We supply machine builders, and several of them want a small pneumatic parallel gripper with two jaws for pick-and-place stations. They lift parts of up to 0.3 kg, some gripped from outside and some from inside a hole, with two full cycles a second all shift. Each jaw should move 4 mm and give 45 N in either direction at 6 bar. Most of them grip 7.5 mm above the gripper's top face, but some fingers reach 20 mm and I'd like the force there too. The air is filtered, dry or oiled, at 2 to 8 bar. It must still move at 2 bar, and survive one jaw hitting a fixed part at 8 bar. Ambient is -10 to 80 °C.

The grippers stand close together, so keep it within 50 x 25 mm in plan, 60 mm from mounting face to top face (finger posts not counted) and 250 g. Our customers' plates and fingers are already drawn. The base takes two M4 screws on one diagonal of a 26 x 15 mm rectangle, 4 mm dowels on the other, and a 17 mm centring ring 1.2 mm high. Fingers go on posts 5 mm thick, 8 mm wide and 15 mm high, about 15 mm apart when open, with two M3 holes 7 mm apart, the upper one 4 mm below the tip. Air comes through M5 fittings, and their 4 mm round cylinder switches must tell open from closed. Some customers will bolt it on by its back or one end instead, with M4 screws.

Plan on 1,500 a year. We're a machine shop, so no moulds or casting dies at that number, and one person should be able to assemble and reseal it at the bench with hand tools and a small press.

## Design

**What the stations ask of it**

Two cycles a second make 57,600 in an eight-hour shift, so the slides must be hard and greased. Gripping from outside and from inside needs force both ways, hence a double-acting cylinder. A 0.3 kg part weighs 3 N; two fingers at 45 N with friction of 0.1 hold 9 N, which leaves about 20 m/s² for acceleration. The hard case is one jaw meeting a fixed part at 8 bar, because the whole piston then works through that jaw.

**One upright bore**

Two small cylinders lying side by side could drive the jaws directly. In 25 mm of width, with 2 mm walls, each bore is 9.5 mm and gives 71 mm² x 0.6 = 43 N before seal drag, which is too little. Stacked, they could be larger, but they need a gear to keep the jaws together and more bore ends to seal.

One upright bore does both jobs. At 16 mm with a 6 mm rod it pushes 201 mm² x 0.6 = 121 N to open and pulls 173 x 0.6 = 104 N to close. A 12 mm bore with the same rod pulls 51 N, which the slope chosen below turns into 44 N a jaw even without friction. A 20 mm bore leaves 2.5 mm of wall at the full 25 mm width, before any groove for a closure, and uses half as much air again.

**From piston to jaws**

A bell-crank lever for each jaw, with an 8 mm arm, would swing about 14 degrees either way and lose less to friction. But it touches its jaw on a line, and it adds two levers and two pivots whose play adds up. I choose a roof-shaped wedge on the rod. Its outer slopes push the jaws apart as it rises; ribs on it pull hooks in the jaws together as it sinks. All contacts are flat, and one piece keeps both jaws centred.

The slope is 30 degrees from the bore. With 15 N of seal drag, closing leaves 89 N, or 89 / (2 x tan 30°) = 77 N a jaw before sliding friction. At 45 degrees that is 44.5 N, already short. At 20 degrees the stroke grows from 7.2 to 11.4 mm, and the cylinder, the room below the wedge and the height of the jaws grow with it, so the top face lands above 66 mm.

The worst pull, with the rod at its true 5.94 mm, is 173.4 x 0.8 = 139 N on one jaw, or 139 / sin 30° = 278 N square to the slope. The hooks bear on at least 11 mm², so about 25 MPa, which suits hardened 16MnCr5. The undercuts behind the ribs are milled to size, because a grinding wheel doesn't reach them easily. They get 0.1 mm of play, which the air holds to one side.

**Keeping the jaws upright**

Each jaw has a foot 16.8 mm long in a T-slot 14.4 x 7.5 mm, under lips 3 mm thick. Floor and lips take the tipping; the 8 mm neck guides sideways. Each has 0.04 mm of play, so a post tip rocks about 0.06 mm either way.

One jaw alone, opening at 8 bar, could give 161 / tan 30° = 279 N without friction; I estimate 175 N with it. At 20 mm reach the finger is up to 29 mm above the wedge's push. With the reactions two thirds of the foot apart, that puts 175 x 29 / 11.2 = about 450 N on the lips, or some 16 MPa over a third of the foot. Across the lower finger hole the post sees 175 x 16 / 20 mm³ = 140 MPa.

Jaws and guide are 16MnCr5, case-hardened, ground where they run, and phosphated. Each post stays unhardened, with its M3 threads. An aluminium guide would be lighter, but would wear under hardened jaws. A steel body, in turn, would add about 100 g to its 19 cm³ and break the mass limit, so the body is aluminium.

**The sideways push of a lone jaw**

When one jaw touches first, the wedge is pushed sideways by that jaw's 175 N and its sliding friction, together about 200 N. Its ends run in a 14 mm window in the guide's floor with 0.04 mm of play, so the guide takes this load and not the rod. At least 2.6 mm of height stays engaged. The bush on the rod is deliberately loose, 6.05 mm on a 5.94 mm rod, so that it doesn't fight the window or the piston's PTFE wear ring.

Two M3 screws and two dowels hold the guide. The lone jaw at 20 mm reach loads the far screw with 175 x 35.5 / 30 = 207 N, and the piston's upward push adds some 90 N, against about 1,700 N of preload at 1 N m.

**A cylinder bored from one end**

The body is bored from the base, in steps of 17, 16.5 and 16 mm with ramps between. The piston's O-ring therefore passes the lower air hole before it is squeezed. The 17 mm recess also takes the customer's centring ring. A cap closes the bore on a DIN 472 ring, which carries 214 mm² x 0.8 = 171 N.

The piston's head stops on the bush and its foot in the cap. Both sliding O-rings are squeezed 11 per cent, to keep drag low at 2 bar. The rod is stainless 420, bought quenched and tempered, and ground; piston, magnet keeper and cap are aluminium 6061-T6, and the bush is phosphor bronze.

**Air, switches and screws in one small block**

Both M5 ports lie in one end face. The lower one sits above a dowel hole, because the M4 hole on the other side would run into it. Each port feeds through a 1 mm hole that softens the knock at the stops. At 100 mm/s the cylinder needs 0.14 l/s of free air, and such a hole passes several times that at 6 bar. With the jaws open only 0.8 mm is left above the piston's head, so the upper feed enters through the roof.

A bought ring magnet moves from 10.2 to 17.4 mm above the base. A switch channel in each end face is 27.5 mm deep and reaches both places. There is no wiring of our own, only two air tubes with a check valve in each, and the customer's switches.

**Making 1,500 a year**

The body is sawn from extruded 6063-T6 bar of the finished outline, then milled and anodised. Guide, jaws and wedge are milled from bar, and the round pieces turned. The label is die-cut film. O-rings, wear ring, magnet, retaining ring, screws, dowels and the check valves named below are bought.

**Building and resealing it**

Rod seal, bush and dowels go in first, then the guide and its screws. The jaws enter from their ends and wait 2.6 mm outside their open places. The wedge, already on its rod, is lowered between them, and pushing the posts together slips the hooks behind the ribs. The piston is screwed on from below with a 6 mm socket; cap and retaining ring follow.

For new piston or cap seals, only the ring, the cap and the piston come out. The rod seal sits behind the pressed bush, and a plain bush would give no hold to pull it by. So an M7 thread is cut 2 mm deep into the lower end of its bore, which already has the right core size. Once the wedge and its rod are lifted out the way they went in, a stud in this thread and a nut on a bar across the base draw the bush. I estimate that the press fit holds 1,000 N, or 33 MPa on the thread's 30 mm². A new bush is then pressed in below the new seal.

**Check against the brief**

- Plan and height: met, 44 x 22.6 mm with the label, and 53.9 mm to the top face.
- Mass: met on an estimate of 200 g.
- Travel: met at nominal sizes. The stroke is 7.2 mm, and 7.2 x tan 30° = 4.16 mm, less 0.12 mm of play, leaves 4.04 mm a jaw. The stroke may fall only 0.07 mm short, so the tolerances of bore depth, bush, piston, cap and ring groove have to be added up before release. A stroke of 7 mm would leave only 3.9 mm.
- 45 N at 7.5 mm: to be tested. I estimate 46 N closing and 51 N opening with friction of 0.17, so it depends on grease.
- 45 N at 20 mm: missed at that friction, at about 38 N closing and 42 N opening; well greased, 49 and 56 N. A 25 degree wedge is the first remedy, but its sizes have to be worked out. It needs a stroke of 8.9 mm (8.9 x tan 25° - 0.11 = 4.04 mm), and with the jaws shut that would leave hooks and ribs only 0.6 mm of overlap in height, against 2.3 mm now. So the jaws, guide and wedge must grow by the added 1.7 mm, like the cylinder and the wedge's pocket, which puts the top face at 53.9 + 3 x 1.7 = 59.0 mm. The wedge's ends must also be made to stay in the window. Friction of 0.17 adds 9.7° to the slope, so closing rises only to 38 x tan 39.7° / tan 34.7° = 46 N, and the taller jaws lose some 2 x 0.17 x 46 x 1.7 / 16.8 = 1.6 N of that by tipping, so 45 N is still missed. The jaws' feet and the guide must therefore grow longer too, for which the 50 mm limit leaves 3 mm at each end; force and mass then have to be worked out again.
- 0.3 kg: met at 6 bar, where even 38 N a jaw, the lowest estimate above, holds 7.6 N at friction of 0.1; not assured at 2 bar, so the gripper's instructions require a pressure switch in the machine that bars lifting below a pressure still to be found by test.
- Two cycles a second: met for speed, as two strokes take 0.14 s; wear over many shifts is to be tested, in dry and in oiled air.
- 2 bar: to be tested, with the check valves named below fitted, as they take some pressure to open. The pull is 35 N against an estimated 18 to 27 N to break the seals away.
- One jaw blocked at 8 bar: met for the steady load, as the highest stress above is the post's 140 MPa, and even annealed 16MnCr5 yields only at about 300 MPa. A 25 degree wedge raises the stresses by about a fifth, to 168 MPa in the post, and with its taller jaws by over a quarter on the lips, to some 20 MPa, which 16MnCr5 still bears; repeated knocks are to be tested.
- -10 to 80 °C, and switching: to be tested.
- Base, fingers, ports and M4 holes in back and end: met. The base holes lie on 26 x 15 mm, and the recess is 1.5 mm deep for the 1.2 mm ring. The posts are 5 x 7.96 x 15 mm, 15 mm apart, with M3 holes 4 and 11 mm below the tip; the ports are M5. A plate on the end must stop below the guide, which overhangs by 5.5 mm. The back holes' tap drills open into the switch channels, so they need deburring, and screws may go in 6 mm at most.
- Bench assembly and resealing: met, with a new bush for each new rod seal. How many times the body's hole grips a new bush has to be tested.
- 1,500 a year without moulds or casting dies: met.

Three weak spots remain. The grip goes with the air, as there is no spring or lock, and a part could then fall or fly off. So two piloted check valves with hand vents are supplied with each gripper, one for each air tube, close to the port and piloted from the other tube; how long the trapped air holds has to be tested. The slides have no wipers, so the customers must be asked about dust and chips, which would call for a cover. And the window may lie only about 0.12 mm off the bore before something binds, so the dowel holes must be placed accurately.

The 25 degree wedge and the longer feet and guide aren't in the model that follows, and the release waits for them.

design.py (build123d, millimetres) builds the pieces and their assembly, and ends with product, the parts list, where each made piece names the folder of its shop programs. Its other words: bodies: what moves as one, the first standing still; joins: how the copies of a body hold; joints: a tree, each at 0 in the pose drawn; flexible: thin and springy; stops: copies that meet at the end of a range; loops: pins that close a linkage; cables: drawn only; order: each copy with the way it comes from, and how far; show: about six seconds of the product at work; stands: false if it is held, hung or bolted down; mounted: what a wall, door or bench holds; along: threaded on before the wire is fixed; yearly: how many are made in a year; spec: the ratings, loads, sizes and flows of such a product; aside: pushed off its place meanwhile; drives: what moves each axis; tools: tool points with their payload.

FILE: design.py
"""Pneumatic two-jaw parallel gripper: 16 mm bore, double acting, wedge-hook drive, 4 mm a jaw."""
from math import cos, radians, sin, tan

from build123d import *


PLAY = 0.04  # ground running fits, taken off the inner piece
PRESS = 0.04  # press fits, added to the inner piece
LEAD_IN = 0.3
DRILL_POINT = 140
PITCH = {3: 0.5, 4: 0.7, 5: 0.8}  # ISO metric coarse threads
SINK = {3: 3.5, 4: 4.5, 5: 5.4}  # countersinks of the tapped holes

# Body
BODY_L, BODY_W, BODY_H = 33, 22.5, 38.4
BODY_CORNER, BODY_EDGE = 0.7, 0.4
BORE_D, BORE_TOP = 16, 27  # depth
RECESS_D, RECESS_DEPTH = 17, 1.5  # centring recess
CLIP_GROOVE_D, CLIP_GROOVE_W = 17.8, 1.1  # groove for a DIN 472 ring 17 x 1
SEAT_D = 16.5  # the cap seals here, and the piston's seal passes the lower feed hole untouched
SEAT_RAMP_Z, BORE_RAMP_Z, RAMP_L = 3.3, 10.3, 1.2  # lead-ins of the cap's seal and the piston's
GLAND_D, ROD_HOLE_D = 8.6, 6.3  # the gland holds the rod's seal and bush
POCKET_D, POCKET_DEPTH = 17, 5.7  # room for the wedge as the jaws shut
PORT_M, PORT_THREAD, PORT_DRILL = 5, 5.5, 6.8  # M5 air ports
PORT_Y, OPEN_PORT_Z, CLOSE_PORT_Z = 5.5, 9.5, 30.7
FEED_D, FEED_DEPTH = 1, 12.4  # throttles that soften the knock at the ends of the stroke
RISER_D, RISER_X = 2.5, -3.3  # joins the upper feed hole to the cylinder's roof
SENSOR_D, SENSOR_SUNK, SENSOR_DEPTH, SENSOR_SINK = 4.2, 3, 27.5, 4.8  # channel for 4 mm round cylinder switches
MOUTH_W, MOUTH_DEPTH, MOUTH_TOP, MOUTH_EDGE = 3.1, 2.5, 27.5, 0.2
MOUNT_M = 4
BASE_X, BASE_Y, BASE_THREAD, BASE_DRILL = 13, 7.5, 8, 9.5
LOCATOR_D, LOCATOR_DEPTH = 4, 4  # for the user's ISO 2338 dowels
SIDE_THREAD = 6
BACK_X, BACK_Z, BACK_DRILL = 13, 23, 10.5  # the tap drills open into the sensor channels, so screws go in 6 at most
END_Y, END_Z, END_DRILL = 7.5, 29, 7.5
REAM_STOCK, REAM_RUN_OUT = 0.2, 0.6  # the pilot of a blind reamed hole is so much smaller and deeper

# Guide, and what fastens it
GUIDE_L, GUIDE_W, GUIDE_H = 44, BODY_W, 15.5
GUIDE_BEVEL, GUIDE_CORNER, GUIDE_EDGE = 3.5, 0.7, 0.5
FLOOR_T, SLOT_W, SLOT_H, NECK_W = 5, 14.4, 7.5, 8
SLOT_LEAD, RELIEF, LIP_EDGE, LIP_TOP_EDGE = 0.5, 0.2, 0.3, 0.2
WINDOW_L, WINDOW_W, WINDOW_R = 14, 11, 1.6  # its ends guide the wedge
SCREW_M, SCREW_L, SCREW_X, SCREW_THREAD, SCREW_DRILL = 3, 8, 13.5, 7.3, 8.2
SCREW_CLEAR_D, SCREW_BORE_D, SCREW_SEAT = 3.4, 6, 1.6  # for ISO 4762 M3
DOWEL_D, DOWEL_L, DOWEL_X, DOWEL_Y, DOWEL_IN = 3, 6, 11, 7.5, 3.5
DOWEL_TIGHT_D, DOWEL_SLIP_D, DOWEL_SLIP_DEPTH = 2.98, 3.05, 2.8  # the play allows for the guide's growth in the quench

# Jaws
OPEN_GAP = 15
POST_T, POST_H, LEDGE, TAIL = 5, 15, 2.8, 9
FOOT_W, JAW_EDGE, POST_EDGE = 14.2, 0.35, 0.2
FINGER_M, FINGER_PITCH, FINGER_TOP = 3, 7, 4

# Wedge-hook
WEDGE_ANGLE = 30  # from the bore's axis
WEDGE_SUNK, WEDGE_W, WEB_W, RIB_X = 1, 7.6, 3, 1.7
WEDGE_H, WEDGE_CORNER = 12.7, 0.4
RIB_T, RIB_PLAY, GROOVE_W = 2.6, 0.1, 2.4  # square to the slope; the air holds the play to one side, so the hooks need no grinding
RIB_TIP, RIB_TIP_ANGLE = 0.5, 60  # lead-in at the ribs' lower ends
RIB_SLOT_W, WEB_SLOT_W = 8.2, 3.4
HOOK_TRIM, HOOK_TRIM_W = 0.5, 3.2  # blunts the hooks' tips
WEDGE_PILOT, WEDGE_THREAD, WEDGE_DRILL = 2.5, 5.8, 6.6

# Cylinder
STROKE = 7.2
CORD, SEAL_GROOVE_W = 1.5, 2  # the two sliding O-rings, squeezed 11%
PISTON_SEAL_BORE, ROD_SEAL_BORE = 13, 5.8
ROD_D, ROD_PLAY, ROD_RAMP_ANGLE = 6, 0.06, 15
RELIEF_W = 1.4  # thread reliefs
TOP_M, TOP_STUD, TOP_RELIEF_D = 3, 5, 2.3
LOW_M, LOW_STUD, LOW_RELIEF_D = 4, 7, 3
KEY_AF, KEY_DEPTH, KEY_DRILL, KEY_SINK = 2, 2.5, 3.2, 2.4  # socket for an ISO 2936 key
BUSH_H, BUSH_FLANGE_D, BUSH_FLANGE_T = 3.5, 10, 0.8
BUSH_BORE = 6.05  # closes a little as it is pressed in, and leaves the rod free to follow the wear ring and the window
PULLER_M, PULLER_THREAD = 7, 2  # M7 x 1 in the bush's lower end, to draw it out for a new rod seal
PISTON_D, PISTON_GROOVE_D, PISTON_LAND = 15.7, 13.35, 0.9
WEAR_GROOVE_D, WEAR_GROOVE_W = 12.9, 2.5  # for an ISO 10766 bearing ring
WEAR_D, WEAR_W, WEAR_GAP = 15.92, 2.4, 1
FOOT_AF, FOOT_D, FOOT_H = 6, 7, 2.5  # the piston's hexagon for a socket driver, and its turned blank
PILOT_DEPTH, PISTON_THREAD, PISTON_DRILL = 3, 8.1, 9.3
MAGNET_D, MAGNET_BORE, MAGNET_H, MAGNET_PLAY = 15, 10, 3, 0.2
KEEPER_BORE, KEEPER_T = 8, 1.5
CAP_H, CAP_PLAY, WELL_D, WELL_DEPTH = 4.2, 0.06, 8, 2  # the piston's foot stops in the cap's well
CAP_RIM_H = 0.6  # ends short of the body's ramp, so that the retaining ring has end play to snap in
CAP_CORD, CAP_SEAL_BORE = 1, 14.5  # the resting O-ring, squeezed 19%
CAP_GROOVE_D, CAP_GROOVE_W, CAP_SEAL_Z = 14.9, 1.3, 2.65
CLIP_T, CLIP_BACK, CLIP_TIP, CLIP_EYE_D, CLIP_HOLE_D = 1, 2.1, 1.1, 3.4, 1.7  # DIN 472 17 x 1
CLIP_EYE_R, CLIP_EYE_ANGLE, CLIP_TURN = 6.6, 24, 45

# Label
LABEL_W, LABEL_H, LABEL_T, LABEL_R, LABEL_X, LABEL_Z = 13.5, 31, 0.1, 2, -2.3, 18.8

# Places that follow from the sizes, with the jaws open
SLOPE = tan(radians(WEDGE_ANGLE))
JAW_TRAVEL = STROKE * SLOPE
JAW_Z, JAW_H = BODY_H + FLOOR_T, GUIDE_H - FLOOR_T
WEDGE_L = WINDOW_L - PLAY
WEDGE_Z = BODY_H + GUIDE_H - WEDGE_SUNK - WEDGE_H
POCKET_Z = BODY_H - POCKET_DEPTH
BUSH_Z = BORE_TOP - BUSH_FLANGE_T
GLAND_TOP = BUSH_Z + BUSH_H + SEAL_GROOVE_W
RISER_TOP = CLOSE_PORT_Z + FEED_D / 2
CAP_Z = RECESS_DEPTH + CLIP_T
PISTON_Z = CAP_Z + CAP_H - WELL_DEPTH + STROKE
PISTON_L = BUSH_Z - PISTON_Z
KEEPER_H = KEEPER_T + MAGNET_H + MAGNET_PLAY
HEAD_Z = FOOT_H + KEEPER_H
SEAL_Z = HEAD_Z + PISTON_LAND + SEAL_GROOVE_W / 2
WEAR_Z = HEAD_Z + 2 * PISTON_LAND + SEAL_GROOVE_W + WEAR_GROOVE_W / 2
ROD_Z = BUSH_Z - PILOT_DEPTH
ROD_L = WEDGE_Z + WEDGE_PILOT - ROD_Z
ROD_RAMP_L = LEAD_IN / tan(radians(ROD_RAMP_ANGLE))
RAMPS = [(RECESS_D, SEAT_D, SEAT_RAMP_Z), (SEAT_D, BORE_D, BORE_RAMP_Z)]
PISTON_GROOVES = [(PISTON_GROOVE_D, SEAL_GROOVE_W, SEAL_Z), (WEAR_GROOVE_D, WEAR_GROOVE_W, WEAR_Z)]
KEEPER = (MAGNET_BORE - MAGNET_PLAY, KEEPER_BORE, KEEPER_H, MAGNET_D, KEEPER_T)
BUSH = (GLAND_D + PRESS, BUSH_BORE, BUSH_H, BUSH_FLANGE_D, BUSH_FLANGE_T)
SENSOR_X = BODY_L / 2 - SENSOR_SUNK
SENSORS = [(-SENSOR_X, 0), (SENSOR_X, 0)]
PORTS = [(PORT_Y, OPEN_PORT_Z), (-PORT_Y, CLOSE_PORT_Z)]
BASE_TAPS = [(-BASE_X, -BASE_Y), (BASE_X, BASE_Y)]
LOCATORS = [(-BASE_X, BASE_Y), (BASE_X, -BASE_Y)]
SCREWS = [(-SCREW_X, 0), (SCREW_X, 0)]
DOWELS = [(-DOWEL_X, DOWEL_Y), (DOWEL_X, -DOWEL_Y)]
FINGER_HOLES = [JAW_H + POST_H - FINGER_TOP - k * FINGER_PITCH for k in range(2)]
DOWN_SLOPE = Vector(sin(radians(WEDGE_ANGLE)), 0, -cos(radians(WEDGE_ANGLE)))
OFF_SLOPE = Vector(cos(radians(WEDGE_ANGLE)), 0, sin(radians(WEDGE_ANGLE)))
HOOK_POINT = Vector(RIB_X - OPEN_GAP / 2, 0, JAW_H - WEDGE_SUNK)  # in the jaw: on the face that the rib pulls on
HOOK_TIP = (-LEDGE - HOOK_POINT.X) / DOWN_SLOPE.X + HOOK_TRIM  # from there down the slope

ON_BASE = (Align.CENTER, Align.CENTER, Align.MIN)
HANGING = (Align.CENTER, Align.CENTER, Align.MAX)


def point_length(d):
    return d / 2 / tan(radians(DRILL_POINT / 2))


def blind_hole(d, depth, pilot_d=None, pilot_depth=None, sink_d=None):
    """What a blind hole takes out, from z = 0 down: countersink, finished size, pilot and drill point."""
    pilot_d, pilot_depth = pilot_d or d, pilot_depth or depth
    with BuildPart(mode=Mode.PRIVATE) as hole:
        Cylinder(d / 2, depth, align=HANGING)
        Cylinder(pilot_d / 2, pilot_depth, align=HANGING)
        with Locations((0, 0, -pilot_depth)):
            Cone(0, pilot_d / 2, point_length(pilot_d), align=HANGING)
        if sink_d:
            Cone(d / 2, sink_d / 2, (sink_d - d) / 2, align=HANGING)
    return hole.part


def tapped_hole(m, thread, drill):
    return blind_hole(m, thread, m - PITCH[m], drill, SINK[m])


def reamed_hole(d, depth):
    return blind_hole(d, depth, round(d - REAM_STOCK, 1), depth + REAM_RUN_OUT, d + 2 * LEAD_IN)


def mouths(points, outward):
    """Hole mouths at these points of a face that looks outward."""
    return [Plane(origin=point, z_dir=outward).location for point in points]


def circles(part, d, *heights):
    """The round edges of diameter d at these heights."""
    return [e for e in part.edges().filter_by(GeomType.CIRCLE) if abs(2 * e.radius - d) < 1e-4 and any(abs(e.arc_center.Z - z) < 1e-4 for z in heights)]


def flank_x(offset, z):
    """In the wedge: x at height z of the slope that lies offset outside the hook's face."""
    return RIB_X + offset / cos(radians(WEDGE_ANGLE)) + (WEDGE_H - z) * SLOPE


def flank_z(offset, x):
    return (flank_x(offset, 0) - x) / SLOPE


def make_body():
    with BuildPart() as body:
        with BuildSketch() as section:
            Rectangle(BODY_L, BODY_W)
            chamfer(section.vertices(), BODY_CORNER)
        extrude(amount=BODY_H)
        ends = body.edges().group_by(Axis.Z)
        chamfer(ends[0] + ends[-1], BODY_EDGE)

        # The cylinder, all bored from the base. It narrows in steps, so each seal first touches at its own ramp
        for d, top in ((BORE_D, BORE_TOP), (GLAND_D, GLAND_TOP), (ROD_HOLE_D, BODY_H)):
            Cylinder(d / 2, top, align=ON_BASE, mode=Mode.SUBTRACT)
        for wide, narrow, z in RAMPS:
            Cylinder(wide / 2, z, align=ON_BASE, mode=Mode.SUBTRACT)
            with Locations((0, 0, z)):
                Cone(wide / 2, narrow / 2, RAMP_L, align=ON_BASE, mode=Mode.SUBTRACT)
        with Locations((0, 0, RECESS_DEPTH)):
            Cylinder(CLIP_GROOVE_D / 2, CLIP_GROOVE_W, align=ON_BASE, mode=Mode.SUBTRACT)
        chamfer(circles(body, RECESS_D, 0) + circles(body, GLAND_D, BORE_TOP), LEAD_IN)

        # Pocket for the wedge
        with Locations((0, 0, POCKET_Z)):
            Cylinder(POCKET_D / 2, POCKET_DEPTH, align=ON_BASE, mode=Mode.SUBTRACT)
        chamfer(circles(body, POCKET_D, BODY_H) + circles(body, ROD_HOLE_D, POCKET_Z), LEAD_IN)

        # Air ports: the lower one opens the jaws, the upper one closes them
        with Locations(mouths([(-BODY_L / 2, y, z) for y, z in PORTS], (-1, 0, 0))):
            add(tapped_hole(PORT_M, PORT_THREAD, PORT_DRILL), mode=Mode.SUBTRACT)
            add(blind_hole(FEED_D, FEED_DEPTH), mode=Mode.SUBTRACT)
        with Locations(mouths([(RISER_X, -PORT_Y, BORE_TOP)], (0, 0, -1))):
            add(blind_hole(RISER_D, RISER_TOP - BORE_TOP), mode=Mode.SUBTRACT)

        # Sensor grooves with chamfered mouths
        with Locations(mouths([(x, y, 0) for x, y in SENSORS], (0, 0, -1))):
            add(blind_hole(SENSOR_D, SENSOR_DEPTH, sink_d=SENSOR_SINK), mode=Mode.SUBTRACT)
        for side in (-1, 1):
            with BuildSketch(Plane.YZ.offset(side * BODY_L / 2)):
                SlotOverall(2 * MOUTH_TOP, MOUTH_W, rotation=90)
            extrude(amount=-side * MOUTH_DEPTH, mode=Mode.SUBTRACT)
            with BuildSketch(Plane.YZ.offset(side * BODY_L / 2)):
                SlotOverall(2 * (MOUTH_TOP + MOUTH_EDGE), MOUTH_W + 2 * MOUTH_EDGE, rotation=90)
            with BuildSketch(Plane.YZ.offset(side * (BODY_L / 2 - 2 * MOUTH_EDGE))):
                SlotOverall(2 * (MOUTH_TOP - MOUTH_EDGE), MOUTH_W - 2 * MOUTH_EDGE, rotation=90)
            loft(ruled=True, mode=Mode.SUBTRACT)

        # Mounting holes in base, back and end
        with Locations(mouths([(x, y, 0) for x, y in BASE_TAPS], (0, 0, -1))):
            add(tapped_hole(MOUNT_M, BASE_THREAD, BASE_DRILL), mode=Mode.SUBTRACT)
        with Locations(mouths([(x, y, 0) for x, y in LOCATORS], (0, 0, -1))):
            add(reamed_hole(LOCATOR_D, LOCATOR_DEPTH), mode=Mode.SUBTRACT)
        with Locations(mouths([(x, BODY_W / 2, BACK_Z) for x in (-BACK_X, BACK_X)], (0, 1, 0))):
            add(tapped_hole(MOUNT_M, SIDE_THREAD, BACK_DRILL), mode=Mode.SUBTRACT)
        with Locations(mouths([(BODY_L / 2, y, END_Z) for y in (-END_Y, END_Y)], (1, 0, 0))):
            add(tapped_hole(MOUNT_M, SIDE_THREAD, END_DRILL), mode=Mode.SUBTRACT)

        # Screws and dowels of the guide
        with Locations([(x, y, BODY_H) for x, y in SCREWS]):
            add(tapped_hole(SCREW_M, SCREW_THREAD, SCREW_DRILL), mode=Mode.SUBTRACT)
        with Locations([(x, y, BODY_H) for x, y in DOWELS]):
            add(reamed_hole(DOWEL_TIGHT_D, DOWEL_IN), mode=Mode.SUBTRACT)
    return body.part


def slot_plan(width):
    """The T-slot from above at one of its widths, flared at both mouths."""
    x, y = GUIDE_L / 2, width / 2
    side = [(-x, -y - SLOT_LEAD), (SLOT_LEAD - x, -y), (x - SLOT_LEAD, -y), (x, -y - SLOT_LEAD)]
    return side + [(-u, -v) for u, v in side]


def make_guide():
    with BuildPart() as guide:
        with BuildSketch() as plan:
            Rectangle(GUIDE_L, GUIDE_W)
            chamfer(plan.vertices(), GUIDE_CORNER)
        extrude(amount=GUIDE_H)
        chamfer(guide.edges().group_by(Axis.Z)[-1], GUIDE_EDGE)

        # Bevels under the overhanging ends
        with BuildSketch(Plane.XZ):
            Polygon((GUIDE_L / 2 - GUIDE_BEVEL, 0), (GUIDE_L / 2, 0), (GUIDE_L / 2, GUIDE_BEVEL), align=None)
            mirror(about=Plane.YZ)
        extrude(amount=GUIDE_W / 2, both=True, mode=Mode.SUBTRACT)

        # T-slot; the neck runs on into the floor as a grease relief
        with BuildSketch(Plane.XY.offset(FLOOR_T)):
            Polygon(*slot_plan(SLOT_W), align=None)
        extrude(amount=SLOT_H, mode=Mode.SUBTRACT)
        with BuildSketch(Plane.XY.offset(FLOOR_T - RELIEF)):
            Polygon(*slot_plan(NECK_W), align=None)
        extrude(amount=JAW_H + RELIEF, mode=Mode.SUBTRACT)

        # Chamfers along the top of the lips
        with BuildSketch(Plane.YZ):
            with Locations((0, GUIDE_H)):
                Trapezoid(NECK_W + 2 * LIP_TOP_EDGE, 2 * LIP_TOP_EDGE, 45, align=(Align.CENTER, Align.MIN), rotation=180)
        extrude(amount=GUIDE_L / 2, both=True, mode=Mode.SUBTRACT)

        # Chamfers under the lips clear the root that grinding leaves on the jaws' necks
        with BuildSketch(Plane.YZ):
            with Locations((0, FLOOR_T + SLOT_H)):
                Trapezoid(NECK_W + 2 * LIP_EDGE, 2 * LIP_EDGE, 45, align=(Align.CENTER, Align.MIN))
        extrude(amount=GUIDE_L / 2, both=True, mode=Mode.SUBTRACT)

        # Window that the wedge slides in, screw seats and dowel holes
        with BuildSketch():
            RectangleRounded(WINDOW_L, WINDOW_W, WINDOW_R)
        extrude(amount=FLOOR_T, mode=Mode.SUBTRACT)
        chamfer(guide.faces().sort_by(Axis.Z)[0].inner_wires()[0].edges(), LEAD_IN)
        with Locations([(x, y, FLOOR_T) for x, y in SCREWS]):
            CounterBoreHole(SCREW_CLEAR_D / 2, SCREW_BORE_D / 2, FLOOR_T - SCREW_SEAT, FLOOR_T)
        chamfer(circles(guide, SCREW_BORE_D, FLOOR_T - RELIEF), LEAD_IN)
        with Locations(mouths([(x, y, 0) for x, y in DOWELS], (0, 0, -1))):
            add(reamed_hole(DOWEL_SLIP_D, DOWEL_SLIP_DEPTH), mode=Mode.SUBTRACT)
    return guide.part


def make_jaw():
    """Origin under the gripping face, on the sole; +x opens."""
    length, neck = LEDGE + POST_T + TAIL, NECK_W - PLAY
    from_inside = (Align.MIN, Align.CENTER, Align.MIN)
    with BuildPart() as jaw:
        # Foot and neck; their chamfers lead the jaw into the T-slot
        with Locations((-LEDGE, 0, 0)):
            Box(length, FOOT_W, SLOT_H - PLAY, align=from_inside)
        chamfer(jaw.edges(), LEAD_IN)
        with Locations((-LEDGE, 0, SLOT_H / 2)):
            Box(length, neck, JAW_H - SLOT_H / 2, align=from_inside)
        chamfer(jaw.edges().filter_by(Axis.X).group_by(Axis.Z)[-1], JAW_EDGE)
        chamfer(jaw.edges().filter_by(Axis.Y).group_by(Axis.Z)[-1].sort_by(Axis.X)[0], LEAD_IN)

        # Post, flush with the neck's sides, with the finger's two M3 holes
        with BuildSketch(Plane.XY.offset(JAW_H)) as post:
            Rectangle(POST_T, neck, align=(Align.MIN, Align.CENTER))
            chamfer(post.vertices(), JAW_EDGE)
        extrude(amount=POST_H)
        with Locations((0, 0, SLOT_H)):
            Box(POST_T, neck, JAW_H - SLOT_H, align=from_inside)
        chamfer(jaw.edges().group_by(Axis.Z)[-1], POST_EDGE)
        for x, outward in ((0, (-1, 0, 0)), (POST_T, (1, 0, 0))):
            with Locations(mouths([(x, 0, z) for z in FINGER_HOLES], outward)):
                CounterSinkHole(FINGER_M / 2, SINK[FINGER_M] / 2, POST_T, 90)

        # Slanted T-slot for the wedge's rib, behind two hooks
        with BuildSketch(Plane(origin=HOOK_POINT, x_dir=(0, 1, 0), z_dir=DOWN_SLOPE)):
            with Locations((0, RIB_T)):
                Rectangle(RIB_SLOT_W, RIB_T, align=(Align.CENTER, Align.MAX))
                Rectangle(WEB_SLOT_W, RIB_T + GROOVE_W, align=(Align.CENTER, Align.MAX))
        extrude(amount=length, both=True, mode=Mode.SUBTRACT)
        with BuildSketch(Plane(origin=HOOK_POINT + DOWN_SLOPE * (HOOK_TIP - HOOK_TRIM_W / 2), x_dir=(0, 1, 0), z_dir=OFF_SLOPE)):
            SlotOverall(RIB_SLOT_W, HOOK_TRIM_W)
        extrude(amount=GROOVE_W / 2, both=True, mode=Mode.SUBTRACT)
    return jaw.part


def wedge_outline(stock=0):
    """The wedge from the side, as (x, z), anticlockwise; stock is added to its ends and slopes."""
    x, back = WEDGE_L / 2 + stock, RIB_T - RIB_PLAY / 2 + stock
    half = [(WEDGE_L / 2 - WEDGE_CORNER, 0), (x, WEDGE_CORNER + stock), (x, flank_z(back, x)), (flank_x(back, WEDGE_H), WEDGE_H)]
    return half + [(-u, v) for u, v in reversed(half)]


def rib_faces():
    """The faces that pull on the jaws' hooks, with their lead-ins, as (x, z) from left to right."""
    x, run = WEDGE_L / 2 - RIB_TIP, 2 * RIB_TIP
    z = flank_z(RIB_PLAY / 2, x)
    right = [(x, z), (x + run, z - run / tan(radians(RIB_TIP_ANGLE)))]
    return [*((-u, v) for u, v in reversed(right)), (0, flank_z(RIB_PLAY / 2, 0)), *right]


def make_wedge():
    """Origin on the underside. Its ends slide in the guide's window over the whole stroke."""
    with BuildPart() as wedge:
        with BuildSketch(Plane.XZ):
            Polygon(*wedge_outline(), align=None)
        extrude(amount=WEDGE_W / 2, both=True)

        # A roof-shaped groove in each side leaves the ribs that pull the jaws shut; its top makes the H
        with BuildSketch(Plane.XZ.offset(WEB_W / 2)):
            Polygon((-WEDGE_L, 0), (WEDGE_L, 0), *reversed(rib_faces()), align=None)
            Polygon((-flank_x(-GROOVE_W, 0), 0), (flank_x(-GROOVE_W, 0), 0), (0, flank_z(-GROOVE_W, 0)), align=None, mode=Mode.SUBTRACT)
        groove = extrude(amount=(WEDGE_W - WEB_W) / 2, mode=Mode.SUBTRACT)
        mirror(groove, about=Plane.XZ, mode=Mode.SUBTRACT)

        # Pilot and thread for the rod
        with Locations(mouths([(0, 0, 0)], (0, 0, -1))):
            CounterSinkHole(ROD_D / 2, ROD_D / 2 + LEAD_IN, WEDGE_PILOT, 90)
        with Locations(mouths([(0, 0, WEDGE_PILOT)], (0, 0, -1))):
            add(tapped_hole(TOP_M, WEDGE_THREAD, WEDGE_DRILL), mode=Mode.SUBTRACT)
    return wedge.part


def make_rod():
    """Origin on the lower shoulder."""
    r = (ROD_D - ROD_PLAY) / 2
    with BuildPart() as rod:
        # The lower end is ramped, as it goes through the seal
        Cone(r - LEAD_IN, r, ROD_RAMP_L, align=ON_BASE)
        with Locations((0, 0, ROD_L)):
            Cylinder(r, ROD_L - ROD_RAMP_L, align=HANGING)
        chamfer(circles(rod, 2 * r, ROD_L), LEAD_IN)

        # Studs with thread reliefs: M3 into the wedge, M4 into the piston
        for shoulder, way, m, length, relief_d in ((ROD_L, 1, TOP_M, TOP_STUD, TOP_RELIEF_D), (0, -1, LOW_M, LOW_STUD, LOW_RELIEF_D)):
            with BuildSketch(Plane.XY.offset(shoulder)):
                Circle(relief_d / 2)
            extrude(amount=way * RELIEF_W)
            with BuildSketch(Plane.XY.offset(shoulder + way * RELIEF_W)):
                Circle(m / 2)
            extrude(amount=way * (length - RELIEF_W))
            chamfer(circles(rod, m, shoulder + way * length), (m - relief_d) / 2)

        # Hexagon socket by which it is screwed into the wedge
        with Locations(mouths([(0, 0, -LOW_STUD)], (0, 0, -1))):
            add(blind_hole(KEY_AF, KEY_DRILL, sink_d=KEY_SINK), mode=Mode.SUBTRACT)
        with BuildSketch(Plane.XY.offset(-LOW_STUD)):
            RegularPolygon(KEY_AF / 2, 6, major_radius=False)
        extrude(amount=KEY_DEPTH, mode=Mode.SUBTRACT)
    return rod.part


def make_piston():
    """Origin under the foot, which stops on the cap; the head stops on the bush."""
    stem = KEEPER_BORE + PRESS
    with BuildPart() as piston:
        with BuildSketch(Plane.XZ):
            for d, bottom, top in ((FOOT_D, 0, FOOT_H), (stem, FOOT_H, HEAD_Z), (PISTON_D, HEAD_Z, PISTON_L)):
                with Locations((0, bottom)):
                    Rectangle(d / 2, top - bottom, align=(Align.MIN, Align.MIN))
            for d, width, z in PISTON_GROOVES:
                with Locations((d / 2, z)):
                    Rectangle(PISTON_D - d, width, align=(Align.MIN, Align.CENTER), mode=Mode.SUBTRACT)
        revolve(axis=Axis.Z)
        chamfer(circles(piston, PISTON_D, HEAD_Z, PISTON_L) + circles(piston, stem, FOOT_H) + circles(piston, FOOT_D, 0), LEAD_IN)

        # Pilot and blind thread for the rod, so no air passes through the piston
        with Locations((0, 0, PISTON_L)):
            CounterSinkHole(ROD_D / 2, ROD_D / 2 + LEAD_IN, PILOT_DEPTH, 90)
        with Locations((0, 0, PISTON_L - PILOT_DEPTH)):
            add(tapped_hole(LOW_M, PISTON_THREAD, PISTON_DRILL), mode=Mode.SUBTRACT)

        # Hexagon by which it is screwed onto the rod
        with BuildSketch():
            Circle(stem / 2)
            RegularPolygon(FOOT_AF / 2, 6, major_radius=False, mode=Mode.SUBTRACT)
        extrude(amount=FOOT_H, mode=Mode.SUBTRACT)
    return piston.part


def flanged_ring(outer, bore, height, flange_d, flange_t):
    """A turned sleeve that stands on its flange, with lead-ins at both ends."""
    with BuildPart() as part:
        Cylinder(flange_d / 2, flange_t, align=ON_BASE)
        Cylinder(outer / 2, height, align=ON_BASE)
        Cylinder(bore / 2, height, align=ON_BASE, mode=Mode.SUBTRACT)
        chamfer(circles(part, bore, 0, height) + circles(part, outer, height) + circles(part, flange_d, 0), LEAD_IN)
    return part.part


def make_magnet_keeper():
    """Carries the magnet, and is pressed on the piston's stem up to the head."""
    return flanged_ring(*KEEPER)


def make_rod_bush():
    """Keeps the rod near the middle of its seal and shuts the seal in the gland. Its thread is for a puller."""
    ring = flanged_ring(*BUSH)
    with BuildPart() as bush:
        add(ring)
        Cylinder(PULLER_M / 2, PULLER_THREAD, align=ON_BASE, mode=Mode.SUBTRACT)
        chamfer(circles(bush, PULLER_M, 0), LEAD_IN)
    return bush.part


def make_base_cap():
    """The air holds it on its retaining ring; pushed in, its taper stops on the body's first ramp."""
    rim, spigot = (RECESS_D - CAP_PLAY) / 2, (SEAT_D - CAP_PLAY) / 2
    with BuildPart() as cap:
        with BuildSketch(Plane.XZ):
            Polygon((0, 0), (rim, 0), (rim, CAP_RIM_H), (spigot, CAP_RIM_H + RAMP_L), (spigot, CAP_H), (0, CAP_H), align=None)
            with Locations((CAP_GROOVE_D / 2, CAP_SEAL_Z)):
                Rectangle(CAP_CORD, CAP_GROOVE_W, align=(Align.MIN, Align.CENTER), mode=Mode.SUBTRACT)
        revolve(axis=Axis.Z)
        chamfer(circles(cap, 2 * rim, 0) + circles(cap, 2 * spigot, CAP_H), LEAD_IN)
        with Locations((0, 0, CAP_H)):
            Cylinder(WELL_D / 2, WELL_DEPTH, align=HANGING, mode=Mode.SUBTRACT)
        chamfer(circles(cap, WELL_D, CAP_H), LEAD_IN)
    return cap.part


def make_label():
    with BuildPart() as label:
        with BuildSketch():
            RectangleRounded(LABEL_W, LABEL_H, LABEL_R)
        extrude(amount=LABEL_T)
    return label.part


def make_magnet():
    with BuildPart() as magnet:
        with BuildSketch():
            Circle(MAGNET_D / 2)
            Circle(MAGNET_BORE / 2, mode=Mode.SUBTRACT)
        extrude(amount=MAGNET_H)
    return magnet.part


def make_o_ring(bore, cord):
    with BuildPart() as seal:
        Torus((bore + cord) / 2, cord / 2)
    return seal.part


def make_wear_ring():
    """Slit; it keeps the piston's lands off the bore."""
    with BuildPart() as ring:
        with BuildSketch():
            Circle(WEAR_D / 2)
            Circle(WEAR_GROOVE_D / 2, mode=Mode.SUBTRACT)
            Rectangle(WEAR_GAP, WEAR_D, align=(Align.CENTER, Align.MIN), mode=Mode.SUBTRACT)
        extrude(amount=WEAR_W / 2, both=True)
    return ring.part


def make_retaining_ring():
    """DIN 472, as it sits in its groove, open toward +x."""
    r = CLIP_GROOVE_D / 2
    with BuildPart() as clip:
        with BuildSketch():
            Circle(r)
            with Locations(((CLIP_BACK - CLIP_TIP) / 2, 0)):
                Circle(r - (CLIP_BACK + CLIP_TIP) / 2, mode=Mode.SUBTRACT)
            opening = 2 * r * tan(radians(CLIP_EYE_ANGLE))
            Polygon((0, 0), (2 * r, -opening), (2 * r, opening), align=None, mode=Mode.SUBTRACT)
            with PolarLocations(CLIP_EYE_R, 2, -CLIP_EYE_ANGLE, 2 * CLIP_EYE_ANGLE, endpoint=True):
                Circle(CLIP_EYE_D / 2)
                Circle(CLIP_HOLE_D / 2, mode=Mode.SUBTRACT)
        extrude(amount=CLIP_T)
    return clip.part


def make_guide_screw():
    """ISO 4762 M3."""
    head_d, head_h, key, socket = 5.5, 3, 2.5, 1.65
    with BuildPart() as screw:
        Cylinder(head_d / 2, head_h, align=ON_BASE)
        Cylinder(SCREW_M / 2, SCREW_L, align=HANGING)
        chamfer(circles(screw, head_d, head_h) + circles(screw, SCREW_M, -SCREW_L), LEAD_IN)
        with BuildSketch(Plane.XY.offset(head_h)):
            RegularPolygon(key / 2, 6, major_radius=False)
        extrude(amount=-socket, mode=Mode.SUBTRACT)
    return screw.part


def make_dowel():
    """ISO 2338."""
    with BuildPart() as dowel:
        Cylinder(DOWEL_D / 2, DOWEL_L, align=ON_BASE)
        chamfer(dowel.edges().filter_by(GeomType.CIRCLE), LEAD_IN)
    return dowel.part


if __name__ == "__main__":
    jaw, screw, dowel = make_jaw(), make_guide_screw(), make_dowel()
    assembly = Compound(children=[
        Location((0, 0, 0)) * make_body(),  # Body-1
        Location((0, 0, BODY_H)) * make_guide(),  # Guide-1
        Location((OPEN_GAP / 2, 0, JAW_Z)) * jaw,  # Jaw-1
        Location((-OPEN_GAP / 2, 0, JAW_Z), (0, 0, 180)) * jaw,  # Jaw-2
        Location((0, 0, WEDGE_Z)) * make_wedge(),  # Wedge-1
        Location((0, 0, ROD_Z)) * make_rod(),  # Rod-1
        Location((0, 0, PISTON_Z)) * make_piston(),  # Piston-1
        Location((0, 0, PISTON_Z + FOOT_H + KEEPER_T)) * make_magnet(),  # Magnet-1
        Location((0, 0, PISTON_Z + FOOT_H)) * make_magnet_keeper(),  # Magnet keeper-1
        Location((0, 0, PISTON_Z + SEAL_Z)) * make_o_ring(PISTON_SEAL_BORE, CORD),  # Piston seal-1
        Location((0, 0, PISTON_Z + WEAR_Z)) * make_wear_ring(),  # Wear ring-1
        Location((0, 0, BUSH_Z)) * make_rod_bush(),  # Rod bush-1
        Location((0, 0, GLAND_TOP - SEAL_GROOVE_W / 2)) * make_o_ring(ROD_SEAL_BORE, CORD),  # Rod seal-1
        Location((0, 0, CAP_Z)) * make_base_cap(),  # Base cap-1
        Location((0, 0, CAP_Z + CAP_SEAL_Z)) * make_o_ring(CAP_SEAL_BORE, CAP_CORD),  # Cap seal-1
        Location((0, 0, RECESS_DEPTH), (0, 0, CLIP_TURN)) * make_retaining_ring(),  # Retaining ring-1
        *[Location((x, y, BODY_H + SCREW_SEAT)) * screw for x, y in SCREWS],  # Guide screw
        *[Location((x, y, BODY_H - DOWEL_IN)) * dowel for x, y in DOWELS],  # Dowel
        Location((LABEL_X, -BODY_W / 2, LABEL_Z), (90, 0, 0)) * make_label(),  # Label-1
    ])


def thread(male, m, z0, z1):
    return {"male": male, "d": m, "pitch": PITCH[m], "from": [0, 0, z0], "to": [0, 0, z1]}


def on_side(side, vector):
    return [side * vector.X, vector.Y, vector.Z]


UP, DOWN = [0, 0, 1], [0, 0, -1]
DARK_STEEL = "#77716b steel"
RIB_HEIGHT = WEDGE_H - JAW_H / 2
RIB_MIDDLE = Vector(flank_x(RIB_T / 2, RIB_HEIGHT), 0, WEDGE_Z + RIB_HEIGHT)
GRIP_Z = BODY_H + GUIDE_H + POST_H / 2
JAWS_BACK = WINDOW_L / 2 - (OPEN_GAP / 2 - LEDGE) + LEAD_IN  # lets the wedge pass between the jaws
BAR, PULL, PUSH, SEAL_DRAG, GRIP = 6, 104, 121, 15, 45  # working pressure; newtons of the piston, of its seals' friction, and of each jaw
TOP_BAR, TOP_GRIP = 8, 175  # highest pressure, and the most that a jaw then gives, when it meets the work alone

product = {
    "name": "Pneumatic two-jaw parallel gripper, 16 mm bore",
    "yearly": 1500,
    "pieces": {
        "Body": {"folder": "body", "material": "aluminium 6063-T6", "finish": "#d2d6dd anodised aluminium"},
        "Guide": {"folder": "guide", "material": "case-hardening steel 16MnCr5", "finish": DARK_STEEL},
        "Jaw": {"folder": "jaw", "material": "case-hardening steel 16MnCr5", "finish": DARK_STEEL},
        "Wedge": {"folder": "wedge", "material": "case-hardening steel 16MnCr5", "finish": DARK_STEEL, "threads": [thread(False, TOP_M, WEDGE_PILOT, WEDGE_PILOT + WEDGE_THREAD)]},
        # The rod's bar is 420 as sold quenched and tempered (QT800), so its studs yield at 600 MPa
        "Rod": {"folder": "rod", "material": "stainless steel 420", "finish": "stainless steel",
                "threads": [thread(True, TOP_M, ROD_L + RELIEF_W, ROD_L + TOP_STUD), thread(True, LOW_M, -RELIEF_W, -LOW_STUD)]},
        "Piston": {"folder": "piston", "material": "aluminium 6061-T6", "finish": "aluminium", "threads": [thread(False, LOW_M, PISTON_L - PILOT_DEPTH, PISTON_L - PILOT_DEPTH - PISTON_THREAD)]},
        "Magnet keeper": {"folder": "magnet_keeper", "material": "aluminium 6061-T6", "finish": "aluminium"},
        "Rod bush": {"folder": "rod_bush", "material": "phosphor bronze", "finish": "bronze"},
        "Base cap": {"folder": "base_cap", "material": "aluminium 6061-T6", "finish": "anodised aluminium"},
        "Label": {"folder": "label", "material": "PET", "finish": "#dde1ec plastic"},
        "Magnet": {"bought": "bonded NdFeB ring magnet 15 x 10 x 3, magnetised axially", "material": "bonded NdFeB", "finish": "black plastic", "grams": 1.8},
        "Piston seal": {"bought": "ORING 13x1.5", "material": "rubber NBR"},
        "Rod seal": {"bought": "ORING 5.8x1.5", "material": "rubber NBR"},
        "Cap seal": {"bought": "ORING 14.5x1", "material": "rubber NBR"},
        "Wear ring": {"bought": "ISO 10766 piston bearing ring, slit, bore 16, groove 2.5 x 1.55", "material": "PTFE", "finish": "dark grey plastic", "flexible": True, "grams": 0.35},
        "Retaining ring": {"bought": "DIN 472 internal retaining ring (circlip) 17 x 1", "material": "spring steel", "finish": "blackened steel", "flexible": True, "grams": 0.65},
        "Guide screw": {"bought": "ISO4762 M3x8"},
        "Dowel": {"bought": "ISO2338 3x6"},
    },
    "bodies": {
        "frame": ["Body-1", "Guide-1"],
        "piston": ["Piston-1", "Piston seal-1", "Wear ring-1", "Magnet-1", "Magnet keeper-1", "Rod-1", "Wedge-1"],
        "right jaw": ["Jaw-1"],
        "left jaw": ["Jaw-2"],
    },
    # The label is self-adhesive. All four threads are also locked: the rod in the wedge (0.6 N m) with strong threadlocker, the piston
    # on the rod (0.5 N m) and the guide screws (1 N m) with medium, so that these three undo for service
    "joins": [["Rod bush-1", "Body-1", "press"], ["Dowel-1", "Body-1", "press"], ["Dowel-2", "Body-1", "press"],
              ["Magnet keeper-1", "Piston-1", "press"], ["Label-1", "Body-1", "glue"]],
    "joints": [
        {"name": "piston", "type": "slide", "on": "frame", "moves": "piston", "at": [0, 0, PISTON_Z + SEAL_Z], "axis": UP, "range": [-STROKE, 0]},
        {"name": "right jaw", "type": "slide", "on": "frame", "moves": "right jaw", "at": [OPEN_GAP / 2 + POST_T, 0, JAW_Z + SLOT_H / 2], "axis": [1, 0, 0], "range": [-JAW_TRAVEL, 0]},
        {"name": "left jaw", "type": "slide", "on": "frame", "moves": "left jaw", "at": [-OPEN_GAP / 2 - POST_T, 0, JAW_Z + SLOT_H / 2], "axis": [-1, 0, 0], "range": [-JAW_TRAVEL, 0]},
    ],
    "stops": [{"joint": "piston", "at": 0, "between": ["Piston-1", "Rod bush-1"]}, {"joint": "piston", "at": -STROKE, "between": ["Piston-1", "Base cap-1"]}],
    # There is no pin: each of the wedge's ribs slides on flat faces in its jaw's slanted T-slot
    "loops": [{"between": [name, "piston"], "type": "slot", "at": on_side(side, RIB_MIDDLE), "axis": [0, 1, 0], "along": on_side(side, DOWN_SLOPE)}
              for name, side in (("right jaw", 1), ("left jaw", -1))],
    # A cylinder has no peak: these are its pull and its push at the working pressure, before seal friction, and the
    # speed is what the machine's exhaust throttles are set to
    "drives": [{"joint": "piston", "by": ["Body-1", "Piston-1"], "rated": PULL, "peak": PUSH, "speed": 100, "brake": False}],
    "tools": [{"on": "Jaw-1", "at": [OPEN_GAP / 2, 0, GRIP_Z], "payload_kg": 0.3}],
    # Supply: air at 2 to 8 bar from the machine's 5/2 valve to the two M5 ports. The stop circuit is the machine's too;
    # there is no spring, so if the supply fails, only the air trapped by the piloted check valves in the two tubes keeps the grip.
    # These valves are bought and supplied loose with each gripper, so they aren't among the pieces above.
    # The gripper has no electrics: the machine's switches slide into the grooves and read the piston's magnet, whose centre
    # stands 10.1 below the channels' ends with the jaws open and 17.3 below with them shut.
    "cables": [],
    # Each jaw goes in from its own end and waits there. The wedge is lowered between them, its rod in the bush, until its top
    # stands 3 above the guide; then the posts are pushed together, so that the hooks slip behind the ribs and the wedge slides
    # down into its window (the list gives this as one move of the wedge, with the jaws aside
    # With the posts held, the piston is screwed on by its hexagon: bore and bush hold the threads in line.
    # Seals and slides go in greased, the O-rings and the wear ring stretched and the retaining ring squeezed with pliers
    "order": [
        {"put": ["Body-1"]},
        {"put": ["Rod seal-1"], "from": DOWN, "travel": 40},
        {"put": ["Rod bush-1"], "from": DOWN, "travel": 40},
        {"put": ["Dowel-1", "Dowel-2"], "from": UP, "travel": 8},
        {"put": ["Guide-1"], "from": UP, "travel": 8},
        {"put": ["Guide screw-1", "Guide screw-2"], "from": UP, "travel": 25},
        {"put": ["Jaw-1"], "from": [1, 0, 0], "travel": 20},
        {"put": ["Jaw-2"], "from": [-1, 0, 0], "travel": 20},
        {"group": "wedge", "steps": [{"put": ["Wedge-1"]}, {"put": ["Rod-1"], "from": DOWN, "travel": 10}]},
        {"put": ["@wedge"], "from": UP, "travel": 55, "aside": {"Jaw-1": [JAWS_BACK, 0, 0], "Jaw-2": [-JAWS_BACK, 0, 0]}},
        {"group": "piston", "steps": [
            {"put": ["Magnet keeper-1"]},
            {"put": ["Magnet-1"], "from": UP, "travel": 6},
            {"put": ["Piston-1"], "from": UP, "travel": 10},
            {"put": ["Piston seal-1"], "from": UP, "travel": 8},
            {"put": ["Wear ring-1"], "from": UP, "travel": 6}]},
        {"put": ["@piston"], "from": DOWN, "travel": 30},
        {"group": "cap", "steps": [{"put": ["Base cap-1"]}, {"put": ["Cap seal-1"], "from": UP, "travel": 6}]},
        {"put": ["@cap"], "from": DOWN, "travel": 10},
        {"put": ["Retaining ring-1"], "from": DOWN, "travel": 6},
        {"put": ["Label-1"], "from": [0, -1, 0], "travel": 5},
    ],
    "show": [{"move": {"piston": -STROKE}, "seconds": 1.2}, {"move": {"piston": -STROKE}, "seconds": 1}, {"move": {"piston": 0}, "seconds": 1.2}, {"move": {"piston": 0}, "seconds": 0.6},
             {"move": {"piston": -STROKE}, "seconds": 0.5}, {"move": {"piston": 0}, "seconds": 0.5},
             {"move": {"piston": -STROKE}, "seconds": 0.5}, {"move": {"piston": 0}, "seconds": 0.5}],
    "stands": False,
    "mounted": ["Body-1"],
    "spec": {
        "size": [GUIDE_L, GUIDE_W, BODY_H + GUIDE_H + POST_H],
        "grams": 200,
        "mates": [["Body-1", "M5"], ["Body-1", "M4"], ["Jaw-1", "M3"], ["Jaw-2", "M3"]],
        "work": [{"drive": "piston", "by": "fluid", "out": name, "travel": 4, "newtons": GRIP, "rated": PULL - SEAL_DRAG} for name in ("right jaw", "left jaw")],
        "loads": [{"in": "Body-1", "bar": TOP_BAR},
                  *({"on": name, "newtons": TOP_GRIP, "way": [side, 0, 0], "at": [side * OPEN_GAP / 2, 0, GRIP_Z]} for name, side in (("Jaw-1", 1), ("Jaw-2", -1)))],
        "flows": [{"of": "air", "bar": BAR, "in": [1 - BODY_L / 2, y, z], "out": [RISER_X, y, min(z, BORE_TOP - BUSH_FLANGE_T / 2)], "bore": FEED_D} for y, z in PORTS],
    },
}
